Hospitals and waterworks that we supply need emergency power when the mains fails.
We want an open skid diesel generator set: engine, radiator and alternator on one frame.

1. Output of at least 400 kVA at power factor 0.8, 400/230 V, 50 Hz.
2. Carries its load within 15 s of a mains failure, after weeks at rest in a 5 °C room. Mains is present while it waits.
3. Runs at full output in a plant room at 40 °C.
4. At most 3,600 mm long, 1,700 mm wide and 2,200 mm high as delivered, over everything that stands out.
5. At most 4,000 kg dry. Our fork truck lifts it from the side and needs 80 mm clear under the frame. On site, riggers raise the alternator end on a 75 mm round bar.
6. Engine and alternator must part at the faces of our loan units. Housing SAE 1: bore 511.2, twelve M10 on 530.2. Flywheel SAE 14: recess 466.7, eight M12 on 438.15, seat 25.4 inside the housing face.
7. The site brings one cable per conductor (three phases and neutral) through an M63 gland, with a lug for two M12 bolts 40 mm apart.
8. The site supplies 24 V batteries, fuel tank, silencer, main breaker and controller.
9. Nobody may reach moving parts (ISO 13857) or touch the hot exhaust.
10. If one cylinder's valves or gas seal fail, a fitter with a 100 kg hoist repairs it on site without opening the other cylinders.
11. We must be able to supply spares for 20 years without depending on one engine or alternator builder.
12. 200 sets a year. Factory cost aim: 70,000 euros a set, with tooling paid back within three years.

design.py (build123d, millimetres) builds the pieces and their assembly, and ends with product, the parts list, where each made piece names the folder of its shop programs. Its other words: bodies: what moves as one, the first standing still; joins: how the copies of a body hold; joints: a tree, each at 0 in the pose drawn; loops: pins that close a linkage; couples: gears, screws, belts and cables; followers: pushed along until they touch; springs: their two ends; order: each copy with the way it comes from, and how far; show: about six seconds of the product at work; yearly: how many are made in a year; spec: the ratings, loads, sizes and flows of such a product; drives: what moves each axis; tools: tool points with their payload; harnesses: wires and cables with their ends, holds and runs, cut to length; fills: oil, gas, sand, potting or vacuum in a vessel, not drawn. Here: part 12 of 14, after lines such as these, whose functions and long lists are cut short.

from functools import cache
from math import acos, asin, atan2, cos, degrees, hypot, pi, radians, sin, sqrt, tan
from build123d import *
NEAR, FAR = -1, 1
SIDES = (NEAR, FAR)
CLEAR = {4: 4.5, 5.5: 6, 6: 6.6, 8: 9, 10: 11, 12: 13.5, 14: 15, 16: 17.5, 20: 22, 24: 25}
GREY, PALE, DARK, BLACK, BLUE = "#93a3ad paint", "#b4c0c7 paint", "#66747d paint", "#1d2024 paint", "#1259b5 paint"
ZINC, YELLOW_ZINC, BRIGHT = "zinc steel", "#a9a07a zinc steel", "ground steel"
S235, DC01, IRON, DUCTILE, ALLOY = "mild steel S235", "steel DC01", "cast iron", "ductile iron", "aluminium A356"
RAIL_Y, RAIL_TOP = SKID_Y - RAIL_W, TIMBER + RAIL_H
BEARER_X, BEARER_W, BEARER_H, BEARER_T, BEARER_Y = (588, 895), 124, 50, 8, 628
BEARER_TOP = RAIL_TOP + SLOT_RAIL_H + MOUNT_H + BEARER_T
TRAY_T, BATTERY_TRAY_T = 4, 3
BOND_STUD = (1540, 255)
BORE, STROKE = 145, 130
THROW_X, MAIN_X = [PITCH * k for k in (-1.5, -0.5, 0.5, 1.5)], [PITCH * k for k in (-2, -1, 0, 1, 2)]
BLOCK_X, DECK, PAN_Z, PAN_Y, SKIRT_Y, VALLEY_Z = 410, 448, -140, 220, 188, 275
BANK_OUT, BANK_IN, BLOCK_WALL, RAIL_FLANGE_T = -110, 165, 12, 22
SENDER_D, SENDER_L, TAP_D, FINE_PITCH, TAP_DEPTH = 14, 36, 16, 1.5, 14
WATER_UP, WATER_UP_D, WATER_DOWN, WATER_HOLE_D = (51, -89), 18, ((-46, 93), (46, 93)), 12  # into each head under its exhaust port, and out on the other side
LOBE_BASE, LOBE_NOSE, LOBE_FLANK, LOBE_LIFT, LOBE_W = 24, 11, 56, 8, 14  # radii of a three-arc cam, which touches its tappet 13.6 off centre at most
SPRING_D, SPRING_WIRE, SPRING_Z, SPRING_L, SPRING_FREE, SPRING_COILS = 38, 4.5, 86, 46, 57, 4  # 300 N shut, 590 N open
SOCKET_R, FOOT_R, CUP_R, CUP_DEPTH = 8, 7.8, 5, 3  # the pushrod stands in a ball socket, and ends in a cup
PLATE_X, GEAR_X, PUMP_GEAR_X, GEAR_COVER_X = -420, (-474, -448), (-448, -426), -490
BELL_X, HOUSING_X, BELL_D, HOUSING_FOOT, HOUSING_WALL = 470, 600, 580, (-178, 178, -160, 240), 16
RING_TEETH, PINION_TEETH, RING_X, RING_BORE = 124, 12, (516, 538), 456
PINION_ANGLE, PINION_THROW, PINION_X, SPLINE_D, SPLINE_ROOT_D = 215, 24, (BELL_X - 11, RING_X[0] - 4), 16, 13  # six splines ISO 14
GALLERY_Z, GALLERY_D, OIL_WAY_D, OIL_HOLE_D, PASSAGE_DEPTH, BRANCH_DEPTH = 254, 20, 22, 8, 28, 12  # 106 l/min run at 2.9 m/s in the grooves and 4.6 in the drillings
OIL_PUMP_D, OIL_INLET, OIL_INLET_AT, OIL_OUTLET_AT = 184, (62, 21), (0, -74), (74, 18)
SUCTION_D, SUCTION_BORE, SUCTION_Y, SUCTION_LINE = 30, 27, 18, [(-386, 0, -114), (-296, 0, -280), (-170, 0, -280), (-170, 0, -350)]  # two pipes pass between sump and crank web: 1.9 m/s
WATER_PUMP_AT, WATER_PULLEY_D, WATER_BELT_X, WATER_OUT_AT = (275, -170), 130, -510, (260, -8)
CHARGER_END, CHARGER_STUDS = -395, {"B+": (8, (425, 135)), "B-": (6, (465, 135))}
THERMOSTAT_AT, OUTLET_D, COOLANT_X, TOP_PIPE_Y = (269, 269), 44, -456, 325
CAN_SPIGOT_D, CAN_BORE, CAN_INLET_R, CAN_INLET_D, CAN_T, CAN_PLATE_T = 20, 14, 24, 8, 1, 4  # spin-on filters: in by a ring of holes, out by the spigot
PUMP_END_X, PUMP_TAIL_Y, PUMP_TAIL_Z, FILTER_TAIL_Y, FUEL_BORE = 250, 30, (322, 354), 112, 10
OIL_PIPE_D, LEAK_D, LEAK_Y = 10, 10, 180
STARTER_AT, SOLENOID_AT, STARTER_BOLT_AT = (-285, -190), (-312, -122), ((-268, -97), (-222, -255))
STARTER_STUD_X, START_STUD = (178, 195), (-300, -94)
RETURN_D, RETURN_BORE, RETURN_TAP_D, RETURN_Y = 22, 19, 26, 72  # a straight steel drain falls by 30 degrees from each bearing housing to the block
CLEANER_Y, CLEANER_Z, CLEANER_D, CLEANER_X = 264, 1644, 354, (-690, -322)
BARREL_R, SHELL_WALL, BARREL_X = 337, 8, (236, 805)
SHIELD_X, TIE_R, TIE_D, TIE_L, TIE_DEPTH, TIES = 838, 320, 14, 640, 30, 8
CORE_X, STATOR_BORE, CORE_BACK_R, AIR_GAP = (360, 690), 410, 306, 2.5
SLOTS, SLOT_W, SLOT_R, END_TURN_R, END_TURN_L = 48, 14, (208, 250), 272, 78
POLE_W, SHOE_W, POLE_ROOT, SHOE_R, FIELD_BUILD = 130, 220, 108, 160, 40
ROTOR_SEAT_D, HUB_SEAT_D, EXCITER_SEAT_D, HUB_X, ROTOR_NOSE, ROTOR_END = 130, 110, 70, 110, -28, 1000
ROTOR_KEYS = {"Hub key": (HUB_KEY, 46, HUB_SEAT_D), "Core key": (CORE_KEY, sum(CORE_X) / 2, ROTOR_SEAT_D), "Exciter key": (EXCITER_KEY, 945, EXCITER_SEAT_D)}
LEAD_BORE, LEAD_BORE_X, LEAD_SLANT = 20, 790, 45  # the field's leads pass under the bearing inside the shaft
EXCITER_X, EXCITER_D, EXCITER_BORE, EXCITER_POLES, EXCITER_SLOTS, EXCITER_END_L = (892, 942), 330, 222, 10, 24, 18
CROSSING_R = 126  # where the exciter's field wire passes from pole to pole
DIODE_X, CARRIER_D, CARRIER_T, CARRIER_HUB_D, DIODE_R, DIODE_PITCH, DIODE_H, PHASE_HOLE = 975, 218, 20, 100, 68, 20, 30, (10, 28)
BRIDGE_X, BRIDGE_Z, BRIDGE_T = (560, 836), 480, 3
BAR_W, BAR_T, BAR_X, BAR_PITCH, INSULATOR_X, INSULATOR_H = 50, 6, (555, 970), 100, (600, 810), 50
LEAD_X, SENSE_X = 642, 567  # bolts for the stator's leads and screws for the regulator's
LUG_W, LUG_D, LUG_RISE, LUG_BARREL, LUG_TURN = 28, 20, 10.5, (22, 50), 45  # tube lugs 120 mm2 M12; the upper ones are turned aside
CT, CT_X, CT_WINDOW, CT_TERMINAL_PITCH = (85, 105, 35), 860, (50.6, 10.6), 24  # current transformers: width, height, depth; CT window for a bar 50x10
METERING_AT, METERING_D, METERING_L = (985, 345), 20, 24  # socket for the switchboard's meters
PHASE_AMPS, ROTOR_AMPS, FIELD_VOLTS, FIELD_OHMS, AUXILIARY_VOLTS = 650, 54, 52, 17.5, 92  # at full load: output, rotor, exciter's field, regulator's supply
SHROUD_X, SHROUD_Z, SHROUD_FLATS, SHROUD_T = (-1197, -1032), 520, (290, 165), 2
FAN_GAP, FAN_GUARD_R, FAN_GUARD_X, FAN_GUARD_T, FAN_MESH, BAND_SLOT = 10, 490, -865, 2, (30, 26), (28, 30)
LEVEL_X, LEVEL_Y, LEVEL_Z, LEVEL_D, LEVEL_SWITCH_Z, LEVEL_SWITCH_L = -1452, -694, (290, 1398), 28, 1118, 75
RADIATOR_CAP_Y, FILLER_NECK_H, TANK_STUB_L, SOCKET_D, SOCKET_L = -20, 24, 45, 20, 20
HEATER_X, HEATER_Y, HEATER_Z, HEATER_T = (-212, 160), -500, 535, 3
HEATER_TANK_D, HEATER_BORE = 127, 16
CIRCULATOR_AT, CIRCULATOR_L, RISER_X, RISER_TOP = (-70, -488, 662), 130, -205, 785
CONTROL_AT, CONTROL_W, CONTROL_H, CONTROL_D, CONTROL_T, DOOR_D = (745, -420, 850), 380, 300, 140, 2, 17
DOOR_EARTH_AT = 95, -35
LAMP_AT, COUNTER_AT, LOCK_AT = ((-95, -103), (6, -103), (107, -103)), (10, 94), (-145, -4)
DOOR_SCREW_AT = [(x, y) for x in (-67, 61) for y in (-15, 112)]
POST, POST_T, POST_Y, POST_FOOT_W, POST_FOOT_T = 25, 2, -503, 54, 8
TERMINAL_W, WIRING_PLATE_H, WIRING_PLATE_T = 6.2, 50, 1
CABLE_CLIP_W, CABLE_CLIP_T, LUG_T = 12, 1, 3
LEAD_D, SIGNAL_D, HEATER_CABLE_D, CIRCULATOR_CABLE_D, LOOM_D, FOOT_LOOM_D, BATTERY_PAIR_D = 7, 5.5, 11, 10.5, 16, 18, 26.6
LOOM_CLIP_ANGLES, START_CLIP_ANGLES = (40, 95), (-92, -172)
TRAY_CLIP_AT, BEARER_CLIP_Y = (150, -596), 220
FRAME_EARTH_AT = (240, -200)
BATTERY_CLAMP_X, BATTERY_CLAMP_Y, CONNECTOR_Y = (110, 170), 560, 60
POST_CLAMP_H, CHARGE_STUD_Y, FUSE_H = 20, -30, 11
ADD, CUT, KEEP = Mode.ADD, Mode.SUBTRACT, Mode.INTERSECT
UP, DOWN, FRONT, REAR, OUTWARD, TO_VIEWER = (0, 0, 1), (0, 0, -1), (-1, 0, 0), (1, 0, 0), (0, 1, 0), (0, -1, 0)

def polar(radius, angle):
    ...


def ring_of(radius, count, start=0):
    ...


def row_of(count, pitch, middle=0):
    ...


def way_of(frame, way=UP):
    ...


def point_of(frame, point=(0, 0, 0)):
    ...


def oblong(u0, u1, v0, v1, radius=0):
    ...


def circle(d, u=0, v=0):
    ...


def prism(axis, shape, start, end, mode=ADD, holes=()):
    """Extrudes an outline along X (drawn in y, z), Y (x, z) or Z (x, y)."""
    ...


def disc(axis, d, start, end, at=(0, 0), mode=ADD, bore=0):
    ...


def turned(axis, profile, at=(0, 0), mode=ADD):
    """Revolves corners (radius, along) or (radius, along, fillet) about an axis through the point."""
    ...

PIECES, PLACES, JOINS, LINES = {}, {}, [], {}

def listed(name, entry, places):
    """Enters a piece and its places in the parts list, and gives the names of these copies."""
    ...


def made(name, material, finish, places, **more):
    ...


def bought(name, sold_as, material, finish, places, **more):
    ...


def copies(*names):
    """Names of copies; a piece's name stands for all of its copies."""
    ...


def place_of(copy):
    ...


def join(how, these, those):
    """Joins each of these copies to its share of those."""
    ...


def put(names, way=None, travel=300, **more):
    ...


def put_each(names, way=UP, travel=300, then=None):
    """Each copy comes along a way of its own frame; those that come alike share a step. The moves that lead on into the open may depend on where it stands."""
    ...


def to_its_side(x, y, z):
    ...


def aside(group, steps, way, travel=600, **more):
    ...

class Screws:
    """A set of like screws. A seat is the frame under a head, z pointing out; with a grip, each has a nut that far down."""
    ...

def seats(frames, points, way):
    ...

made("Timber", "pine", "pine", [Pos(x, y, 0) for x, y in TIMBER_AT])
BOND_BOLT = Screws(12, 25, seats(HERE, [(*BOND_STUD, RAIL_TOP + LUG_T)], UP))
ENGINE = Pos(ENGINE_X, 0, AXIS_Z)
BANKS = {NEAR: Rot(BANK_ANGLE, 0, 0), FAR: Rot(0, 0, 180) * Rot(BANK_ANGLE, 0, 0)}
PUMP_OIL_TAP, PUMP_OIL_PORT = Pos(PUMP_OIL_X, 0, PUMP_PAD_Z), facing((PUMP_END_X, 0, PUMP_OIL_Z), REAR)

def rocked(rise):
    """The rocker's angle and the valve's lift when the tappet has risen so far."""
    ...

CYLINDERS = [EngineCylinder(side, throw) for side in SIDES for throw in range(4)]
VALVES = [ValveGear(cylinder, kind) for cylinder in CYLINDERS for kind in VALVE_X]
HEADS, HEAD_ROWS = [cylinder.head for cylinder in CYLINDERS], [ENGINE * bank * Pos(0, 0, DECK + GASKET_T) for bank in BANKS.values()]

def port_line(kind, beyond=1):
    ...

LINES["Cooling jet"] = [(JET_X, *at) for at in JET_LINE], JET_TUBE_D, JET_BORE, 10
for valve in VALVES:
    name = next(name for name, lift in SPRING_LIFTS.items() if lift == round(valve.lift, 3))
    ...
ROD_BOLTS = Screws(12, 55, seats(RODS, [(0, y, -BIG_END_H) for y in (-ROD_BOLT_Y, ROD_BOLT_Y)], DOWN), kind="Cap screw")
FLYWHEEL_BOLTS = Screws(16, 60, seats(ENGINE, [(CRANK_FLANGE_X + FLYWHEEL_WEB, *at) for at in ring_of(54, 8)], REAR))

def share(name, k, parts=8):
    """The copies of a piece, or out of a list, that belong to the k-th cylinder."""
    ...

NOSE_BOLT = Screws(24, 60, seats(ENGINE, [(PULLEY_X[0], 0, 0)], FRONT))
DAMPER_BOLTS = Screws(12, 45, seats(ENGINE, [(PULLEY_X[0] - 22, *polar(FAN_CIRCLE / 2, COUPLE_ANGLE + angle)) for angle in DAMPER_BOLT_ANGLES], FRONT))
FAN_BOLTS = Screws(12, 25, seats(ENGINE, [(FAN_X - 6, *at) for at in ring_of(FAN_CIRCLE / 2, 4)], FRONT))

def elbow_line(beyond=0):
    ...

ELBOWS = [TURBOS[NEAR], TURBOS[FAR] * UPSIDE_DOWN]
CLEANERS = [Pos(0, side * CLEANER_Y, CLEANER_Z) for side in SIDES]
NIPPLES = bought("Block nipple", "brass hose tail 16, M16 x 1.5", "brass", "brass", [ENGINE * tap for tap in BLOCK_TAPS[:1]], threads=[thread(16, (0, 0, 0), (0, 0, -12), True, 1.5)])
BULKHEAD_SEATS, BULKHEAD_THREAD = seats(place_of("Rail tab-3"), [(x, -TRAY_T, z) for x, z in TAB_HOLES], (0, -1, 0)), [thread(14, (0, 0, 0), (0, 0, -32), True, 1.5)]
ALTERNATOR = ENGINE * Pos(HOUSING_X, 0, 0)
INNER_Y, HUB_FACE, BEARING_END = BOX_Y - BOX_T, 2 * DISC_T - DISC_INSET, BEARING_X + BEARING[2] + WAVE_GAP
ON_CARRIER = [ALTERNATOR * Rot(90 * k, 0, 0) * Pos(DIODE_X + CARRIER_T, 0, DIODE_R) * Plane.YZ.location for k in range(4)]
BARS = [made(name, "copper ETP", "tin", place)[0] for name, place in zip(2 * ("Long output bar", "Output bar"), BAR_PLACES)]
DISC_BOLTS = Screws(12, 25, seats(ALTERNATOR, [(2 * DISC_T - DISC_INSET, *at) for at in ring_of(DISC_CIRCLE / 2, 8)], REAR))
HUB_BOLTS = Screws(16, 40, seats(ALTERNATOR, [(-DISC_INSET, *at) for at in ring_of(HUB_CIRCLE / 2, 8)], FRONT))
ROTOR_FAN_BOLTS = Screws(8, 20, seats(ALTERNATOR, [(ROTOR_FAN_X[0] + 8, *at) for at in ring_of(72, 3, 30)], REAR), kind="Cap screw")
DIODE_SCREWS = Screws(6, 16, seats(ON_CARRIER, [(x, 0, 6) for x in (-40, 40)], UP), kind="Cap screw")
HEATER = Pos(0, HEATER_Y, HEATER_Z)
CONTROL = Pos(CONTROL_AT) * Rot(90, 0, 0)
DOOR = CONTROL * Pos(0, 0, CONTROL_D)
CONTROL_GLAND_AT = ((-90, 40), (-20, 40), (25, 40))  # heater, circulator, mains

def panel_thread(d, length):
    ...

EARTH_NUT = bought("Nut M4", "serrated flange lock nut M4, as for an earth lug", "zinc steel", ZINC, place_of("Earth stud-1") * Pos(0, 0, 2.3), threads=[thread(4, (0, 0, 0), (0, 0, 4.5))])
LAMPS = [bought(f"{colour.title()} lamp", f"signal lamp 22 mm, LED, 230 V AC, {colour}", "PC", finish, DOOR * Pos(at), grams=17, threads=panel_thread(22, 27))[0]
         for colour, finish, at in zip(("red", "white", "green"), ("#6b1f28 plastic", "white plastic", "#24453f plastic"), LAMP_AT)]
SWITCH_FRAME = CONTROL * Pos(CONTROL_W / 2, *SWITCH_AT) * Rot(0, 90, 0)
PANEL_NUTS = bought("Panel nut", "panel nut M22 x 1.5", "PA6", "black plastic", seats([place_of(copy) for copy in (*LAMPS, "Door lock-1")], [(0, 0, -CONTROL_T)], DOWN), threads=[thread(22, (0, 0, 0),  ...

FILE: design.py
SWITCH_NUT = listed("Panel nut", PIECES["Panel nut"], SWITCH_FRAME * Pos(0, 0, -7))
bought("Hour counter", "hour counter 48 x 48, 230 V, snap-in", "PC V0", "black plastic", DOOR * Pos(COUNTER_AT), grams=60)
made("Wiring plate", "galvanised steel DX51D", ZINC, DOOR * Pos(0, 0, -CONTROL_T))
bought("DIN rail", "DIN rail 35 x 7.5, slotted, cut to 240", "zinc steel", ZINC, CONTROL * Pos(0, 62, CONTROL_T))
RAIL_FACE = place_of("DIN rail-1") * Pos(0, 0, 7.5)
bought("Breaker", "circuit breaker 2-pole C16 230 V", "PA6-GF30 V0", "light grey plastic", RAIL_FACE * Pos(60, 0, 0), grams=220)
bought("Contactor", "installation contactor 2-pole 25 A, coil 230 V", "PA6-GF30 V0", "light grey plastic", RAIL_FACE * Pos(20, 0, 0), grams=200)
TERMINALS = []  # L, N and PE of the circulator, of the heater and of the mains
for n, x in enumerate(row_of(9, TERMINAL_W, 1.5 * TERMINAL_W - 50), 1):
    place = RAIL_FACE * Pos(x, 0, -5.5)
    TERMINALS += (bought("Rail terminal", "rail terminal 4 mm2 32 A", "PA6-GF30 V0", "light grey plastic", place, grams=8.7) if n % 3
                  else bought("Earth terminal", "earth rail terminal 4 mm2, whose metal foot clamps the rail", "PA6-GF30 V0", "#8fb52a plastic", place, grams=13))
bought("Control gland", "cable gland M20 x 1.5, cable 7 to 13 mm", "PA6", "black plastic", seats(CONTROL, [(-CONTROL_W / 2, *at) for at in CONTROL_GLAND_AT], FRONT), threads=panel_thread(20, 10))
CONTROL_GLAND_NUTS = listed("Gland nut M20", PIECES["Gland nut M20"], seats(PLACES["Control gland"], [(0, 0, -CONTROL_T)], DOWN))
made("Post foot", S235, BLACK, [Pos(x, POST_Y, BEARER_TOP) for x in BEARER_X])
made("Control post", S235, BLACK, [place * Pos(0, 0, POST_FOOT_T) for place in PLACES["Post foot"]])
POST_FOOT_BOLTS = Screws(8, 16, seats(PLACES["Post foot"], [(30, 0, POST_FOOT_T)], UP))
DOOR_SCREWS = Screws(4, 10, seats(DOOR, DOOR_SCREW_AT, UP), grip=CONTROL_T + 1, kind="Pan screw")
RAIL_SCREWS = Screws(4, 10, seats(place_of("DIN rail-1"), [(x, 0, 1) for x in (-100, 100)], UP), grip=CONTROL_T + 1, kind="Pan screw")

join("weld", ["Control post", "Control rim", "Hinge pin", "Mains clip-1"], "Control case")
join("weld", "Post foot", "Control post")
join("weld", ["Hinge eye", "Earth stud", "Mains clip-2"], "Control door")
join("glue", "Door seal", "Control door")
join("snap", "Switch contacts", "Heater switch")
join("snap", "Hour counter", "Control door")
join("snap", ["Breaker", "Contactor", *TERMINALS], "DIN rail")

OUT_OF_BOX = [(0, -200, 0)]
CONTROL_STEPS = (
    aside("control box", put("Control case") + put("Mains clip-1", TO_VIEWER) + put("Control rim", TO_VIEWER) + put("Hinge pin", REAR) + put("Control post", DOWN) + put("Post foot", DOWN) + put("DIN rail", TO_VIEWER) + RAIL_SCREWS.steps() + put(["Breaker", "Contactor"], TO_VIEWER)
          + [step for k in range(9, 0, -1) for step in put_each([TERMINALS[k - 1]], FRONT, 60 + k * TERMINAL_W, OUT_OF_BOX)]
          + put(["Heater switch", "Switch knob"], REAR) + put_each(SWITCH_NUT, DOWN, 50, OUT_OF_BOX) + put_each("Switch contacts", DOWN, 50, OUT_OF_BOX) + put_each("Control gland") + put_each(CONTROL_GLAND_NUTS, UP, 30, OUT_OF_BOX), UP) + POST_FOOT_BOLTS.steps()
    + aside("control door", put("Control door") + put("Hinge eye", REAR) + put(["Earth stud", "Mains clip-2"], OUTWARD) + put(["Door seal", *EARTH_NUT], OUTWARD) + put([*LAMPS, "Hour counter"], TO_VIEWER) + put(["Door lock", "Lock insert"], TO_VIEWER) + put_each(PANEL_NUTS, UP, 50) + put(["Lock cam", "Wiring plate"], OUTWARD) + DOOR_SCREWS.steps(),
            None, turn={"at": point_of(place_of("Hinge pin-1")), "axis": UP, "angle": 90}, path=[(0, 0, 25), *OUT_OF_BOX]))


# ---------------------------------------------------------------- Wiring

def cable_clip(d, hole):
    """The bundle runs along y, over x = 0."""
    middle = d / 2 + CABLE_CLIP_T
    with BuildPart() as clip:
        prism("Z", oblong(0, middle + 16, -CABLE_CLIP_W / 2, CABLE_CLIP_W / 2), 0, 2 * CABLE_CLIP_T, holes=[circle(hole, middle + 9)] if hole else ())
        disc("Y", 2 * middle, -CABLE_CLIP_W / 2, CABLE_CLIP_W / 2, (0, middle))
        disc("Y", d, -CABLE_CLIP_W, CABLE_CLIP_W, (0, middle), CUT)
    return clip.part


def make_shroud_clip():
    return cable_clip(LEAD_D, 0)


def make_mains_clip():
    return cable_clip(HEATER_CABLE_D, 0)


def make_bearer_clip():
    return cable_clip(FOOT_LOOM_D, 0)


def make_lead_clip():
    return cable_clip(LEAD_D, CLEAR[6])


def make_loom_clip():
    return cable_clip(LOOM_D, CLEAR[6])


def make_battery_clip():
    return cable_clip(BATTERY_PAIR_D, CLEAR[6])


def post_clamp(post, fuse=0):
    """For a battery's post EN 50342-2 of this diameter, taper 1 in 9; the charging lead's stud may carry a fuse of this height."""
    with BuildPart() as clamp:
        disc("Z", 30, 0, 18)
        prism("Y", oblong(-10, 10, 0, POST_CLAMP_H, 4), -45, 26)
        disc("Z", 8, POST_CLAMP_H, POST_CLAMP_H + fuse + 14, (0, CHARGE_STUD_Y))
        if fuse:
            prism("Z", oblong(-11, 11, CHARGE_STUD_Y - 11, CHARGE_STUD_Y + 11, 2), POST_CLAMP_H, POST_CLAMP_H + fuse)
        turned("Z", [(0, 0), (post / 2, 0), ((post - POST_CLAMP_H / 9) / 2, POST_CLAMP_H), (0, POST_CLAMP_H)], mode=CUT)
    return clamp.part


def make_battery_clamp():
    return post_clamp(17.9)


def make_fused_clamp():
    return post_clamp(19.5, FUSE_H)


def make_loom_connector():
    with BuildPart() as housing:
        prism("Z", oblong(-18, 18, -52, 52, 5), 0, 4, holes=[circle(CLEAR[6], 0, y) for y in (-44, 44)])
        prism("Z", oblong(-18, 18, -36, 36, 5), 4, 52)
        prism("Z", oblong(-14, 14, -32, 32, 2), 42, 52, CUT)
    return housing.part


def clip_hold(copy, d):
    return {"by": copy, "at": point_of(place_of(copy), (0, 0, d / 2 + CABLE_CLIP_T)), "along": way_of(place_of(copy), OUTWARD)}


def lead_end(copy, height):
    return {"on": copy, "by": "lead", "at": point_of(place_of(copy), (0, 0, height)), "out": way_of(place_of(copy))}


def end_at(copy, frame, point, out, by="lead", row=None, **more):
    """An end on a copy; its place and ways are given in the frame."""
    return {"on": copy, "by": by, "at": point_of(frame, point), "out": way_of(frame, out), **({"row": way_of(frame, row)} if row else {}), **more}


def dressed(frame, *stops, **more):
    """A run that is bent by hand; its points are given in the frame."""
    return {"via": [point_of(frame, stop) if isinstance(stop, tuple) else stop for stop in stops], "dressed": True, **more}


def link(name, after, frame, start, run, end, net, wire, amps):
    """A single wire between two ends."""
    return {"name": name, "after": after, "ends": {"a": start, "b": end}, "runs": [dressed(frame, "a", *run, "b")], "wires": [[net, "a.1", "b.1", wire, amps]]}


def stator_lead(k, on_top):
    """One of a bar's two leads, whose lugs lie on both of its faces."""
    bar_y, phase, lug = row_of(4, BAR_PITCH)[k], "UVWN"[k], f"Cable lug-{2 * k + 1 + on_top}"
    side = FAR if bar_y > 0 else NEAR
    y, z = row_of(4, 42)[k] + side * (10.5 if on_top else -10.5), BRIDGE_Z + INSULATOR_H + (BAR_T + LUG_RISE if on_top else -LUG_RISE)
    beside, turn_x, sweep_x = bar_y + side * on_top * BAR_PITCH / 2, CORE_X[1] + 48, CORE_X[1] + (92 if on_top else 64)
    return link(f"Lead {phase}{1 + on_top}", "@terminals", ALTERNATOR, end_at("Stator winding-1", ALTERNATOR, (turn_x, y, sqrt(END_TURN_R ** 2 - y ** 2)), UP),
                [0, (turn_x, y, BARREL_R + 10), (sweep_x, beside, z - 90), (sweep_x, beside, z)],
                end_at(BARS[k], place_of(lug), (LUG_BARREL[1], 0, LUG_RISE), REAR, "ring M12", UP, drawn=lug), phase, f"120 mm2 {'blue' if phase == 'N' else 'black'} silicone", PHASE_AMPS / 2)


def phase_lead(k):
    """From the exciter's armature through the carrier to a diode module."""
    module, at = ON_CARRIER[k], (-DIODE_PITCH, PHASE_HOLE[1])
    return link(f"Exciter phase {k + 1}", "Diode module-1", module, end_at("Exciter winding-1", module, (*at, EXCITER_X[1] + EXCITER_END_L - DIODE_X - CARRIER_T), UP), [0, (*at, 0), (*at, DIODE_H - 10)],
                end_at(f"Diode module-{k + 1}", module, (-DIODE_PITCH, 0, DIODE_H), OUTWARD, "ring M5", UP), f"Exciter {k + 1}", "6 mm2 yellow silicone", 44)


def field_lead(pole, coil, colour, tail):
    """Gathers one pole of the three diode modules and of the varistor, and leads it through the shaft to a field coil."""
    hand = 1 if pole == "-" else -1
    x, y, net = DIODE_PITCH * (hand > 0), hand * 4.5, f"Rotor{pole}"
    ends = {f"diodes {k + 1}": end_at(f"Diode module-{k + 1}", module, (x, 0, DIODE_H), (-x, -DIODE_R, 0), "ring M5", UP) for k, module in enumerate(ON_CARRIER[:3])}
    ends["varistor"] = end_at("Varistor-1", ON_CARRIER[3], (hand * 10, -8, DIODE_H), TO_VIEWER)
    return {"name": f"Field lead {pole}", "after": "Diode module-1",
            "ends": {**ends, "star": {"by": "splice", "body": "crank", "at": point_of(ALTERNATOR, (ROTOR_END + 14, y, 0)), "along": FRONT, "fitted_in_place": True},
                     "coil": end_at(coil, place_of(coil), (CORE_X[1] + 24, 0, POLE_ROOT), DOWN, "solder")},
            "runs": [*[dressed(ALTERNATOR, end, 0, "star") for end in ends], dressed(ALTERNATOR, "star", 0, (ROTOR_END - 15, y, 0), (LEAD_BORE_X, y, 0), (LEAD_BORE_X - 54, y, 54), *tail, "coil")],
            "wires": [*[[net, f"{end}.1", "star.1", f"{1.5 if end == 'varistor' else 4} mm2 {colour} silicone", 0 if end == "varistor" else 31] for end in ends], [net, "star.1", "coil.1", f"10 mm2 {colour} silicone", ROTOR_AMPS]]}


def coil_link(name, k, after, x, radius, across, rise, wire, amps):
    """Joins the end of a pole's coil to the next one's, in a bow."""
    coil, turn = PLACES[name][k], 360 / len(PLACES[name])
    return link(f"{name} link {k + 1}", after, coil, end_at(f"{name}-{k + 1}", coil, (x, -across, radius), REAR), [0, (x + rise, *polar(radius, 90 + turn / 2))],
                end_at(f"{name}-{k + 2}", PLACES[name][k + 1], (x, across, radius), REAR), f"{name} {k + 1}", wire, amps)


def pinned(copy, x, hand, pins):
    """The terminals in the top or the bottom of a device on the rail."""
    frame = place_of(copy)
    return end_at(copy, frame, (0, hand * x, 22), (0, hand, 0), "ferrule", pins={name: point_of(frame, (along, hand * x, up)) for name, (along, up) in pins.items()})


def in_box(point, along, on=None):
    """A breakout in the control box, or a self-adhesive mount on one of its pieces."""
    return {"at": point_of(CONTROL, point), "along": way_of(CONTROL, along), **({"by": "glue", "on": on} if on else {})}


def heater_harness(name, k, end, run, kind, d, amps, **holds):
    """A cable from a unit of the preheater, through the k-th gland, to its three terminals."""
    gland, terminal = f"Control gland-{k + 1}", TERMINALS[4 - 3 * k]
    return {"name": name, "after": "@control box",
            "ends": {"unit": {**end, "by": "lead"}, "box": {"on": terminal, "by": "ferrule", "at": point_of(place_of(terminal), (0, -23.85, 22.8)), "out": DOWN, "row": REAR, "pitch": TERMINAL_W}},
            "holds": {"gland": {"by": gland, "at": point_of(place_of(gland), (0, 0, 6)), "along": REAR}, **holds},
            "runs": [["unit", *run, "box"]],
            "cables": [{"kind": kind, "d": d, "from": "unit", "to": "box", "cores": [[f"L {name}", "1", "1", "brown", amps], ["N", "2", "2", "blue", amps], ["PE", "3", "3", "green-yellow"]]}]}


def on_shroud(y, z):
    sheet = Plane(place_of("Shroud corner-2"))
    sheet = sheet.offset(SHROUD_T) if sheet.z_dir.X > 0 else -sheet
    return Plane(origin=sheet.intersect(Axis((0, y, z), REAR)), x_dir=sheet.z_dir.cross(sheet.z_dir.cross(Vector(UP))), z_dir=sheet.z_dir).location


bought("Shroud clip", f"weld-on cable clip {LEAD_D}", DC01, GREY, [on_shroud(-550, 1270), on_shroud(-422, 1279)])
bought("Mains clip", f"weld-on cable clip {HEATER_CABLE_D}", DC01, GREY, Pos(*TRAY_CLIP_AT, RAIL_TOP + TRAY_T) * Rot(0, 0, -70))
bought("Bearer clip", f"weld-on cable clip {FOOT_LOOM_D}", DC01, GREY, Pos(BEARER_X[0] - BEARER_W / 2, BEARER_CLIP_Y, BEARER_TOP - BEARER_H + 4) * Rot(0, -90, 0))
CLIP_SEATS = []
BELL_CLIPS = [Rot(-angle, 0, 0) * Pos(BELL_X + 60, 0, BELL_D / 2 - 11) for angle in LOOM_CLIP_ANGLES + START_CLIP_ANGLES]
for name, d, places in (("Lead clip", LEAD_D, [BANKS[FAR] * Plane(origin=(x, BANK_IN, 290), x_dir=DOWN, z_dir=OUTWARD).location for x in (270, -90)]),
                        ("Loom clip", LOOM_D, [BANKS[FAR] * Plane(origin=(x, BANK_OUT, 210), x_dir=DOWN, z_dir=TO_VIEWER).location for x in (MAIN_X[3], MAIN_X[1])]),
                        ("Loom clip", LOOM_D, BELL_CLIPS[:2]), ("Lead clip", LEAD_D, BELL_CLIPS[2:]),
                        ("Battery clip", BATTERY_PAIR_D, [Pos(BLOCK_X + 32, y, HOUSING_FOOT[2]) * Rot(0, 180, 0) for y in (-95, 95)])):
    bought(name, f"P-clip {d}, coated steel, M6", "zinc steel", BLACK, [ENGINE * place for place in places])
    CLIP_SEATS += [ENGINE * place * Pos(d / 2 + CABLE_CLIP_T + 9, 0, 2 * CABLE_CLIP_T) for place in places]
CLIP_BOLTS, BLOCK_CLIPS, HOUSING_CLIPS = Screws(6, 10, CLIP_SEATS), slice(4), slice(4, None)
FRAME_EARTH_BOLT = Screws(12, 25, seats(ALTERNATOR, [(SHIELD_X + LUG_T, *FRAME_EARTH_AT)], REAR))
POST_CLAMPS = [bought(name, f"battery post clamp for 70 mm2, {kind}", "brass", "brass", Pos(x, BATTERY_CLAMP_Y, RAIL_TOP + BATTERY_TRAY_T))[0]
               for name, kind, x in zip(("Fused clamp", "Battery clamp"), ("plus, with a terminal fuse 80 A on its stud M8", "minus, with stud M8"), BATTERY_CLAMP_X)]
bought("Loom connector", "heavy-duty connector 16 poles 16 A in a surface housing", "aluminium", DARK, Pos(BEARER_X[0] - BEARER_W / 2, CONNECTOR_Y, BEARER_TOP - 32) * Rot(0, -90, 0), grams=220)
CONNECTOR_SCREWS = Screws(6, 10, seats(PLACES["Loom connector"], [(0, y, 4) for y in (-44, 44)], UP))
join("weld", "Shroud clip", "Shroud corner-2")
join("weld", "Mains clip-3", "Heater tray")
join("weld", "Bearer clip", "Bearer-1")
join("weld", "Bearer tie", "Bearer")
join("rests", POST_CLAMPS, "Battery tray")  # until the batteries are put in
WIRING_STEPS = put_each("Shroud clip", UP, 40, [(0, 0, 300)]) + FRAME_EARTH_BOLT.steps() + BOND_BOLT.steps() + put_each(POST_CLAMPS, UP, 130, to_its_side)
WIRING_STEPS += put("Mains clip-3", TO_VIEWER) + put("Loom connector", DOWN) + CONNECTOR_SCREWS.steps()
CLIP_STEPS = put_each(["Lead clip", "Loom clip", "Battery clip"], UP, 60) + CLIP_BOLTS.steps(slice(2), lambda x, y, z: [(0, -y, 40), (0, 0, 400)]) + CLIP_BOLTS.steps(slice(2, None))

# Supplies and loads. The switchboard with its breaker, controller and stop button, the batteries and the fuel tank stand apart.
#   Output, 400 V, 650 A, from the stator: four bars in the terminal box, through four M63 glands.
#   Metering, 1 A: a current transformer on each phase bar, to the socket for the switchboard's meters and overcurrent relay.
#   Excitation, 92 V, from the stator's auxiliary winding: fuse and regulator (which senses bars W and N), exciter field of ten poles; exciter armature, diode bridge, four field coils in series.
#   Batteries, 24 V: starter 6.6 kW, by two cables of 70 mm2; the charger feeds them with 55 A by two of 16 mm2 and a fuse of 80 A.
#   Controller, 24 V, by the engine loom: governor actuator 4 A (without current it stops the engine), starter solenoid, coolant level and temperature, oil pressure, speed.
#   Mains, 230 V, 16 A, to the preheater's box: breaker, switch and contactor; heater 13 A by 3 x 2.5, circulator 0.2 A by 3 x 1.5.
#   The rail joins the three earth terminals to each other and to the case; the door has its own earth wire.
#   Earth: alternator to skid by 70 mm2, skid to the site by the stud in the end member.
CT_LEAD_Z = CT[1] - CT[0] / 2 - 5
METERING_Z = BRIDGE_Z + INSULATOR_H + CT_LEAD_Z + 25
TWO_POLES = {"L": (-9, 16), "N": (9, 16)}
HARNESSES = [
    heater_harness("Heater", 0, {"on": "Heating element-1", "at": point_of(HEATER, (HEATER_X[0] - 100, -58, 20)), "out": (0, -0.4, -1)},
                   [565, (-300, -595, 470), (-203, -610, 425), (-55, -625, 403), "tray", 730, (216, -565, 416), (400, -420, 470), (440, -420, 720), "gland", 120, "mount", 125], "3x2.5 orange PUR cable", HEATER_CABLE_D, 13,
                   tray=clip_hold("Mains clip-3", HEATER_CABLE_D), mount=in_box((-90, -70, CONTROL_T + HEATER_CABLE_D / 2 + 1), (1, 0.8, 0), "Control case-1")),
    heater_harness("Circulator", 1, {"on": "Circulator-1", "at": point_of(Pos(CIRCULATOR_AT), (0, 34, 0)), "out": OUTWARD}, [830, (20, -390, 640), (330, -385, 600), (420, -410, 780), "gland", 108, "mount", 94], "3x1.5 black rubber cable", CIRCULATOR_CABLE_D, 0.2,
                   mount=in_box((-102, -38, CONTROL_T + CIRCULATOR_CABLE_D / 2 + 3), (1, 0.4, 0), "Control case-1")),
    {"name": "Earth bond",
     "ends": {"frame": {"on": FRAME_EARTH_BOLT.names[0], "by": "ring M12", "at": point_of(ALTERNATOR, (SHIELD_X, *FRAME_EARTH_AT)), "out": (0, 0.3, -1), "row": REAR},
              "skid": {"on": BOND_BOLT.names[0], "by": "ring M12", "at": (*BOND_STUD, RAIL_TOP), "out": FRONT, "row": UP}},
     "runs": [{"via": ["frame", 560, (1200, 275, 470), (1350, 260, 375), "skid"], "cover": "sleeve"}],
     "wires": [["PE", "frame.1", "skid.1", "70 mm2 green-yellow flex"]]},
    {"name": "Engine loom",
     "ends": {"level": lead_end("Level switch-1", LEVEL_SWITCH_L), "water": lead_end("Temperature sender-1", SENDER_L), "oil": lead_end("Pressure sender-1", SENDER_L), "speed": lead_end("Speed pickup-1", SENDER_L),
              "actuator": {"on": "Injection pump-1", "by": "lead", "at": point_of(ENGINE, (200, 55, 390)), "out": OUTWARD},
              "start": {"on": "Starter-1", "by": "ring M5", "at": point_of(ENGINE, (STARTER_STUD_X[1], *START_STUD)), "out": (0, 0.4, 1), "row": FRONT},
              "board": {"on": "Loom connector-1", "by": "lead", "at": point_of(place_of("Loom connector-1"), (0, 36, 24)), "out": OUTWARD}},
     "holds": {**{f"{where} {n}": clip_hold(f"{clip} clip-{n + before}", d) for where, clip, d, before in (("shroud", "Shroud", LEAD_D, 0), ("vee", "Lead", LEAD_D, 0), ("keel", "Lead", LEAD_D, 2), ("bell", "Loom", LOOM_D, 2)) for n in (1, 2)},
               "guard": {"tie": "Fan guard screen-1", "at": (FAN_GUARD_X + 5, -276, 1175), "along": (0, 1, 0.6)}, "fork": {"at": (40, 72, 1175), "along": REAR},
               "senders": {"at": (175, -20, 1148), "along": OUTWARD}, "top": {"at": (215, 125, 1115), "along": (0.3, 1, -0.8)}, "foot": clip_hold("Bearer clip-1", FOOT_LOOM_D)},
     "runs": [["level", 390, (-1255, -680, 1125), (-1215, -665, 1230), "shroud 1", 146, "shroud 2", 354, (-930, -340, 1240), (-850, -330, 1170), "guard", 675, (-830, 0, 1265), (-760, 110, 1245), "vee 1", 365, "vee 2", 260, "fork"],
              ["actuator", 185, (-60, 100, 1200), "fork"], ["fork", 220, (160, 70, 1140), "top"], ["oil", 85, "senders"], ["speed", 180, (215, -110, 1175), "senders"], ["senders", 165, "top"], ["water", 180, (190, 200, 1130), "top"],
              {"via": ["top", 95, "bell 1", 290, "bell 2", 605, (290, 335, 620), (450, 345, 490), "foot"], "cover": "ties"}, ["foot", 130, "board"],
              ["start", 410, (-60, -280, 790), (150, -295, 860), "keel 1", 460, (280, -270, 680), (280, -160, 570), "keel 2", 610, (300, 200, 520), (460, 310, 460), "foot"]],
     "cables": [{"kind": "2x1.5 black cable", "d": LEAD_D, "from": "level", "to": "board", "cores": [["Level", "1", "1", "brown", 0.1], ["0V", "2", "2", "blue", 0.1]]},
                {"kind": "2x1.5 black cable", "d": LEAD_D, "from": "actuator", "to": "board", "cores": [["Actuator+", "1", "3", "brown", 4], ["Actuator-", "2", "4", "blue", 4]]},
                *[{"kind": f"2x0.5 {kind}black cable", "d": SIGNAL_D, "from": end, "to": "board", "cores": [[f"{end}+", "1", str(pin), "brown", 0.1], [f"{end}-", "2", str(pin + 1), "blue", 0.1]]}
                  for end, pin, kind in (("water", 5, ""), ("oil", 7, ""), ("speed", 9, "screened "))],
                {"kind": "1x4 black cable", "d": LEAD_D, "from": "start", "to": "board", "cores": [["Start", "1", "11", "red", 10]]}]},
    {"name": "Battery cables",
     "ends": {**{pole: {"on": "Starter-1", "by": "ring M10", "at": point_of(ENGINE, (x, *at)), "out": (0, -1, -0.3), "row": FRONT} for pole, x, at in zip(("plus", "minus"), STARTER_STUD_X, (SOLENOID_AT, STARTER_AT))},
              **{f"charger {n}": {"on": "Charger-1", "by": f"ring M{d}", "at": point_of(ENGINE, (CHARGER_END, *at)), "out": DOWN, "row": REAR} for n, (d, at) in enumerate(CHARGER_STUDS.values(), 1)},
              **{f"clamp {n}": end_at(copy, place_of(copy), (0, -45, POST_CLAMP_H / 2), TO_VIEWER, "screw") for n, copy in enumerate(POST_CLAMPS, 1)},
              **{f"stud {n}": end_at(copy, place_of(copy), (0, CHARGE_STUD_Y, POST_CLAMP_H + fuse), TO_VIEWER, "ring M8", UP) for n, copy, fuse in zip((1, 2), POST_CLAMPS, (FUSE_H, 0))}},
     "holds": {**{f"bell {n}": clip_hold(f"Battery clip-{n}", BATTERY_PAIR_D) for n in (1, 2)}, **{f"block {n}": clip_hold(f"Loom clip-{n}", LOOM_D) for n in (1, 2)},
               "fork": {"at": (0, -365, 560), "along": (1, 0.3, -0.3)}, "tails": {"at": (140, 290, 570), "along": (0, 1, -1.5)}, "pair": {"at": (-590, 440, 905), "along": REAR}},
     "runs": [["plus", 225, "fork"], ["minus", 175, "fork"], ["fork", 420, (130, -270, 545), "bell 1", 192, "bell 2", 230, "tails"], ["tails", 315, "clamp 1"], ["tails", 315, "clamp 2"], ["tails", 310, "stud 1"], ["tails", 310, "stud 2"],
              ["charger 1", 130, "pair"], ["charger 2", 135, "pair"], ["pair", 255, (-550, 300, 890), "block 1", 375, "block 2", 445, (-40, 250, 780), (60, 260, 640), "tails"]],
     "wires": [["B+", "plus.1", "clamp 1.1", "70 mm2 red flex", 55], ["B-", "minus.1", "clamp 2.1", "70 mm2 black flex", 55],  # and 550 A for the seconds of a start
               ["B+", "charger 1.1", "stud 1.1", "16 mm2 red flex", 55], ["B-", "charger 2.1", "stud 2.1", "16 mm2 black flex", 55]]},
    *[stator_lead(k, on_top) for k in range(4) for on_top in (False, True)],
    {"name": "Sensing", "after": "@terminals",
     "ends": {"board": {"board": "Regulator board-1", "ref": "J3", "out": FRONT},
              **{name: end_at(bar, place_of(bar), (SENSE_X, 0, BAR_T), FRONT, "ring M4", UP) for name, bar in zip("WN", BARS[2:])}},
     "holds": {"pair": {"at": point_of(ALTERNATOR, (535, 205, 520)), "along": (0, 1, -1)}},
     "runs": [dressed(ALTERNATOR, "W", 0, (528, 75, 538), (525, 170, 538), "pair"), dressed(ALTERNATOR, "N", 0, "pair"), dressed(ALTERNATOR, "pair", 0, (540, 245, 440), "board", cover="sleeve")],
     "wires": [["W", "W.1", "board.1", "1.5 mm2 brown silicone", 0.01], ["N>GND", "N.1", "board.2", "1.5 mm2 blue silicone", 0.01]]},
    {"name": "Metering", "after": "@gland panel",
     "ends": {"socket": end_at("Metering socket-1", place_of("Metering socket-1"), (0, 0, -METERING_L), DOWN, "solder", pins={str(n): point_of(place_of("Metering socket-1"), (*at, -METERING_L)) for n, at in enumerate(ring_of(6, 6), 1)}),
              **{phase: end_at(copy, place_of(copy), (CT[2] / 2, 0, CT_LEAD_Z), REAR, "ferrule", OUTWARD, pitch=CT_TERMINAL_PITCH) for phase, copy in zip("UVW", copies("Current transformer"))}},
     "holds": {f"fork {n}": {"at": point_of(ALTERNATOR, (950, y, METERING_Z)), "along": OUTWARD} for n, y in ((1, 0), (2, BAR_PITCH))}
              | {"wall": {"by": "glue", "on": "Gland panel-1", "at": point_of(ALTERNATOR, (950, INNER_Y - 4.5, 385)), "along": DOWN}},
     "runs": [dressed(ALTERNATOR, "U", 0, (950, -1.5 * BAR_PITCH, METERING_Z), "fork 1"), dressed(ALTERNATOR, "V", 0, "fork 1"), dressed(ALTERNATOR, "W", 0, "fork 2"),
              dressed(ALTERNATOR, "fork 1", 0, "fork 2", 0, (950, 250, METERING_Z), (950, 255, 420), "wall", 0, (950, 255, 350), (METERING_AT[0], 205, METERING_AT[1]), "socket", cover="sleeve")],
     "wires": [[f"CT {phase} S{n}", f"{phase}.{n}", f"socket.{2 * k + n}", f"1.5 mm2 {colour} silicone", 1] for k, phase in enumerate("UVW") for n, colour in ((1, "grey"), (2, "white"))]},
    {"name": "Excitation", "after": "@terminals",
     "ends": {"supply": {"board": "Regulator board-1", "ref": "J1", "out": REAR}, "field": {"board": "Regulator board-1", "ref": "J2", "out": REAR},
              "auxiliary": end_at("Stator winding-1", ALTERNATOR, (CORE_X[1] + 64, 0, END_TURN_R), (1, 0, 3), row=OUTWARD, pitch=3.2),
              **{name: end_at("Exciter field-1", ALTERNATOR * Rot(-360 * k / EXCITER_POLES, 0, 0), (EXCITER_X[1] + EXCITER_END_L, y, CROSSING_R), REAR) for name, k, y in (("first", 0, 8), ("last", 1, -8))}},
     "holds": {"board": {"at": point_of(ALTERNATOR, (810, 235, 390)), "along": REAR}, "barrel": {"at": point_of(ALTERNATOR, (825, 90, 345)), "along": REAR},
               "shield": {"by": "glue", "on": "Rear shield-1", "at": point_of(ALTERNATOR, (SHIELD_X + 4, 70, 285)), "along": DOWN}, "coils": {"at": point_of(ALTERNATOR, (950, 50, 185)), "along": REAR}},
     "runs": [dressed(ALTERNATOR, *run) for run in (("supply", 0, "board"), ("field", 0, "board"), ("board", 0, (825, 190, 365), (805, 120, 348), "barrel"), ("auxiliary", 0, (772, 10, 345), "barrel"),
                                                   ("barrel", 0, (850, 75, 325), "shield", 0, (870, 60, 200), "coils"), ("coils", 0, (990, 15, 155), "first"), ("coils", 0, (990, 70, 135), "last"))],
     "wires": [["Z1", "auxiliary.1", "supply.2", "1.5 mm2 white silicone", 2.5], ["Z2", "auxiliary.2", "supply.1", "1.5 mm2 white silicone", 2.5],
               ["F+", "field.2", "first.1", "1.5 mm2 red silicone", 3], ["F-", "field.1", "last.1", "1.5 mm2 black silicone", 3]]},
    *[phase_lead(k) for k in range(3)],
    field_lead("+", "Field coil-1", "red", []),
    field_lead("-", "Field coil-4", "black", [(CORE_X[1] + 24, 45, 50), (CORE_X[1] + 24, 70, 5)]),
    *[coil_link("Field coil", k, "Field coil-1", CORE_X[1] + FIELD_BUILD + 4, 125, 50, 22, "10 mm2 red silicone", ROTOR_AMPS) for k in range(3)],
    {"name": "Control box",  # two wires in one terminal share a twin ferrule
     "ends": {"rail": end_at(TERMINALS[4], place_of(TERMINALS[4]), (0, 23.85, 22.8), OUTWARD, "ferrule", pins={str(n): point_of(place_of(copy), (0, 23.85, 22.8)) for n, copy in enumerate(TERMINALS, 1)}),
              "mains": pinned("Breaker-1", 42.5, 1, TWO_POLES), "fused": pinned("Breaker-1", 42.5, -1, TWO_POLES),
              "load": pinned("Contactor-1", 42.5, 1, TWO_POLES), "line": pinned("Contactor-1", 42.5, -1, {**TWO_POLES, "A1": (-9, 34), "A2": (9, 34)}),
              **{f"switch {n}": end_at("Switch contacts-1", SWITCH_FRAME, (0, hand * 20, -37), (0, hand, 0), "ferrule") for n, hand in enumerate(SIDES, 1)},
              **{name: end_at(copy, place_of(copy), (0, 0, -42), DOWN, "ferrule", REAR, pitch=10) for name, copy in zip(("heating", "live", "on"), LAMPS)},
              "hours": end_at("Hour counter-1", place_of("Hour counter-1"), (0, -22.4, -30), TO_VIEWER, "ferrule", REAR, pitch=10),
              "door": end_at("Earth stud-1", DOOR, (*DOOR_EARTH_AT, -CONTROL_T - 1.5), TO_VIEWER, "ring M4", DOWN)},
     "holds": {"top": in_box((85, 138, 60), REAR), "side": in_box((135, 30, 5), TO_VIEWER, "Control case-1"), "under": in_box((110, -15, 35), FRONT),
               "hinge": clip_hold("Mains clip-1", HEATER_CABLE_D), "leaf": clip_hold("Mains clip-2", HEATER_CABLE_D), "lamps": in_box((60, -70, 105), FRONT)},
     "runs": [*[dressed(CONTROL, *run) for run in (
                  ("rail", 0, (-35, 128, 45), (0, 138, 70), "top"), ("load", 0, (35, 138, 45), "top"), ("mains", 0, (62, 138, 42), "top"), ("top", 0, (135, 115, 35), "side", 0, "under"), ("fused", 0, "under"), ("line", 0, (35, -10, 38), "under"),
                  ("switch 1", 0, (130, -125, 45), (110, -90, 40), "under"), ("switch 2", 0, "under"), ("under", 0, (160, -20, 75), "hinge"), ("leaf", 0, (115, -70, 120), "lamps"),
                  ("on", 0, (90, -85, 72), "lamps"), ("live", 0, (20, -85, 72), "lamps"), ("heating", 0, (-70, -75, 72), "lamps"), ("hours", 0, (10, -40, 110), "lamps"), ("door", 0, "lamps"))],
              {"via": ["hinge", 220, point_of(CONTROL, (150, 90, 100)), "leaf"], "cover": "spiral"}],
     "wires": [*[[net, start, end, f"2.5 mm2 {colour} flex", amps] for net, start, end, colour, amps in (
                   ("L mains", "rail.7", "mains.L", "brown", 13.5), ("N mains", "rail.8", "mains.N", "blue", 13.5), ("L fused", "fused.L", "line.L", "brown", 13.5), ("N fused", "fused.N", "line.N", "blue", 13.5),
                   ("L Heater", "load.L", "rail.4", "brown", 13.2), ("N", "load.N", "rail.5", "blue", 13.2))],
               *[[net, start, end, f"1.5 mm2 {colour} flex", 0.2] for net, start, end, colour in (
                   ("L Heater", "load.L", "rail.1", "brown"), ("N", "load.N", "rail.2", "blue"), ("L fused", "fused.L", "switch 2.1", "red"), ("Coil", "switch 1.1", "line.A1", "red"), ("N fused", "fused.N", "line.A2", "blue"),
                   ("PE", "rail.9", "door.1", "green-yellow"))],
               *[[net, start, end, f"1.5 mm2 {colour} flex", 0.02] for net, start, end, colour in (
                   ("L fused", "line.L", "live.1", "red"), ("Coil", "line.A1", "on.1", "red"), ("L Heater", "rail.1", "heating.1", "red"), ("L Heater", "heating.1", "hours.1", "red"),
                   ("N fused", "line.N", "on.2", "blue"), ("N fused", "on.2", "live.2", "blue"), ("N fused", "live.2", "heating.2", "blue"), ("N fused", "heating.2", "hours.2", "blue"))]]},
]


# ---------------------------------------------------------------- Flows

OIL_BAR, COOLANT_BAR, FEED_BAR, BOOST_BAR, EXHAUST_BAR = 6, 1.5, 1.5, 1.6, 1.4


def flow(medium, bar, inlet, outlet, bore):
    return {"of": medium, "bar": bar, "in": inlet, "out": outlet, "bore": bore}


def in_port(k, kind):
    """A point just inside the mouth of a head's port."""
    return point_of(HEADS[k], port_line(kind, -10)[-1])


OIL_PUMP_OUT = point_of(ENGINE, (PLATE_X + 5, *OIL_OUTLET_AT))

FLOWS = [
    flow("engine oil", 0, point_of(place_of("Suction pipe-1"), SUCTION_LINE[-1]), point_of(ENGINE, (PLATE_X + 5, *OIL_INLET_AT)), 15),
    flow("engine oil", OIL_BAR, OIL_PUMP_OUT, point_of(ENGINE, (0, 0, GALLERY_Z)), CAN_INLET_D - 2),
    flow("engine oil", OIL_BAR, point_of(ENGINE, (0, 0, GALLERY_Z)), point_of(ENGINE * PUMP_OIL_PORT, (0, 0, -TAP_DEPTH / 2)), OIL_PIPE_D - 5),
    flow("coolant", COOLANT_BAR, point_of(ENGINE, (PLATE_X, *WATER_OUT_AT)), point_of(ENGINE, (PLATE_X, *THERMOSTAT_AT)), WATER_HOLE_D),
    flow("coolant", COOLANT_BAR, *[point_of(stub, (0, 0, TANK_STUB_L / 2)) for stub in reversed(PLACES["Tank stub"])], 6),
    flow("coolant", COOLANT_BAR, point_of(place_of(NIPPLES[0]), (0, 0, 10)), point_of(HEATER, LINES["Heater outlet"][0][-1]), HEATER_BORE - 5),
    flow("diesel", FEED_BAR, *[point_of(union, (0, 0, -28)) for union in BULKHEAD_SEATS], FUEL_BORE - 4),
]
for k, side in enumerate(SIDES):
    FLOWS += [flow("air", BOOST_BAR, point_of(CLEANERS[k], (CLEANER_X[1], 0, 0)), in_port(4 * k, "inlet"), 6),  # the charge cooler's tubes are the narrowest
              flow("engine oil", 0, *[point_of(place_of(elbow)) for elbow in share("Drain elbow", k, 2)[::-1]], RETURN_BORE - 2),
              flow("exhaust gas", EXHAUST_BAR, in_port(4 * k, "exhaust"), point_of(PLACES["Exhaust elbow"][k], elbow_line(-5)[-1]), 10)]  # between the turbine's blades


# ---------------------------------------------------------------- Bodies and joints

RPM, TORQUE, FIRING_BAR = 1500, 2480, 130  # 390 kW
MEAN_FORCE = round(TORQUE * 4 * pi / len(CYLINDERS) / (STROKE / 1000), -2)  # on a piston, over one stroke in four
FIRING_FORCE = round(FIRING_BAR / 10 * pi * BORE ** 2 / 4, -3)
CRANKING_RPM, STARTER_TORQUE, STALL_TORQUE = 150, 40, 150  # 6.6 kW; torques at the pinion


def hinge(name, frame, axis=REAR, on="frame", **more):
    return {"name": name, "type": "hinge", "on": on, "moves": name, "at": point_of(frame), "axis": way_of(frame, axis), **more}


def slide(name, frame, low, high, axis=UP, **more):
    return {**hinge(name, frame, axis), "type": "slide", "range": [round(low, 3), round(high, 3)], **more}


def cranked(angle):
    """The starter turns the engine so far, with its pinion in the ring gear."""
    return {"crank": angle, "starter": -angle * RING_TEETH / PINION_TEETH}


BODIES = {
    "frame": ["Near rail-1"],
    "crank": copies("Crankshaft", "Crank key", "Crank gear", "Crank pulley", "Oil pump rotor", "Damper", "Fan spacer", "Fan", "Flywheel", "Ring gear", "Coupling disc", "Coupling hub", "Rotor fan", "Rotor shaft", "Rotor core",
                    *ROTOR_KEYS, "Nose washer", "Dowel-5", "Damper plate", "Damper bar", "Coil wedge", "Field coil", "Bearing inner", "Exciter rotor", "Exciter winding", "Diode carrier", "Diode module", "Varistor",
                    *[name for screws in (NOSE_BOLT, DAMPER_BOLTS, FAN_BOLTS, FLYWHEEL_BOLTS, DISC_BOLTS, HUB_BOLTS, ROTOR_FAN_BOLTS, DIODE_SCREWS) for name in screws.names]),
    "camshaft": copies("Camshaft", "Gear key", "Cam gear", "Pump drive gear"),
    "injection pump": copies("Injection pump shaft", "Pump drive shaft", "Pump gear"),
    "water pump": copies("Water pump rotor"),
    "charger": copies("Charger rotor"),
    "starter": copies("Starter shaft"),
    "starter pinion": copies("Starter pinion"),
    "near turbo": ["Turbo rotor-1"],
    "far turbo": ["Far turbo rotor-1"],
    "door": copies("Control door", "Door seal", "Earth stud", *EARTH_NUT, "Mains clip-2", "Hinge eye", "Door lock", "Hour counter", "Wiring plate", *LAMPS, *PANEL_NUTS, *DOOR_SCREWS.names, *DOOR_SCREWS.nuts),
    "lock": copies("Lock insert", "Lock cam"),
    "heater switch": copies("Switch knob"),
}
JOINTS = [
    hinge("crank", ENGINE, holds_by="load"),  # the pistons turn it against the alternator; at rest, friction and compression hold it
    hinge("camshaft", place_of("Camshaft-1")),
    hinge("injection pump", place_of("Injection pump shaft-1") * Pos(-BLOCK_X, 0, 0)),
    hinge("water pump", place_of("Water pump rotor-1") * Pos(GEAR_COVER_X, 0, 0)),
    hinge("charger", place_of("Charger rotor-1") * Pos(WATER_BELT_X, 0, 0)),
    hinge("starter", place_of("Starter shaft-1") * Pos(PINION_X[0], 0, 0)),
    slide("starter pinion", place_of("Starter pinion-1") * Pos(BELL_X, 0, 0), 0, PINION_THROW, REAR, on="starter"),
    hinge("near turbo", ELBOWS[0], OUTWARD, holds_by="load"),
    hinge("far turbo", ELBOWS[1], OUTWARD, holds_by="load"),
    hinge("door", place_of("Hinge pin-1"), OUTWARD, range=[0, 207], after={"lock": 90}, holds_by="hand", lifts_off=True),
    hinge("lock", place_of("Lock cam-1"), UP, on="door", range=[0, 90], holds_by=["Lock insert-1", "Door lock-1"]),
    hinge("heater switch", SWITCH_FRAME, UP, range=[-90, 0], holds_by=["Switch knob-1", "Heater switch-1"]),
]
LOOPS, FOLLOWERS, SPRINGS = [], [], []
for k, cylinder in enumerate(CYLINDERS):
    n = k + 1
    BODIES[f"piston {n}"] = [copy for name in ("Piston", "Piston ring", "Oil ring", "Wrist pin", "Circlip") for copy in share(name, k)]
    BODIES[f"rod {n}"] = [f"Rod-{n}", f"Rod cap-{n}", f"Rod bush-{n}", f"Rod shell-{n}", f"Rod shell-{n + 8}", *share(ROD_BOLTS.names, k)]
    JOINTS += [slide(f"piston {n}", cylinder.piston, cylinder.drop - STROKE, cylinder.drop), hinge(f"rod {n}", cylinder.piston, on=f"piston {n}")]
    LOOPS.append({"between": [f"rod {n}", "crank"], "at": point_of(cylinder.rod), "axis": REAR})
for n, valve in enumerate(VALVES, 1):  # without the lash of 0.35 that the adjusters set, and without the pushrods' swing of 0.03 degrees
    full_tilt, full_lift = rocked(LOBE_LIFT)
    BODIES |= {f"tappet {n}": [f"Tappet-{n}"], f"pushrod {n}": [f"Pushrod-{n}"], f"rocker {n}": [valve.rocker_copy, f"Adjuster-{n}"], f"valve {n}": [f"Valve-{n}", f"Retainer-{n}", *share("Collet", n - 1, 16)]}
    JOINTS += [slide(f"tappet {n}", valve.tappet, -valve.rise, LOBE_LIFT - valve.rise), hinge(f"rocker {n}", valve.rocker, range=[round(-valve.tilt, 2), round(full_tilt - valve.tilt, 2)]),
               hinge(f"pushrod {n}", valve.pushrod * Pos(0, 0, FOOT_R / 4), UP, on=f"tappet {n}"),  # it is free to spin between its socket and the adjuster
               slide(f"valve {n}", valve.valve, valve.lift - full_lift, valve.lift)]
    FOLLOWERS += [{"joint": f"tappet {n}", "between": [f"Tappet-{n}", "Camshaft-1"], "toward": -1}, {"joint": f"rocker {n}", "between": [f"Adjuster-{n}", f"Pushrod-{n}"], "toward": -1},
                  {"joint": f"valve {n}", "between": [f"Valve-{n}", valve.rocker_copy], "toward": 1}]
    SPRINGS.append({"copy": valve.spring_copy, "from": ["frame", point_of(valve.spring)], "to": [f"valve {n}", point_of(valve.spring, (0, 0, SPRING_L - valve.lift))]})
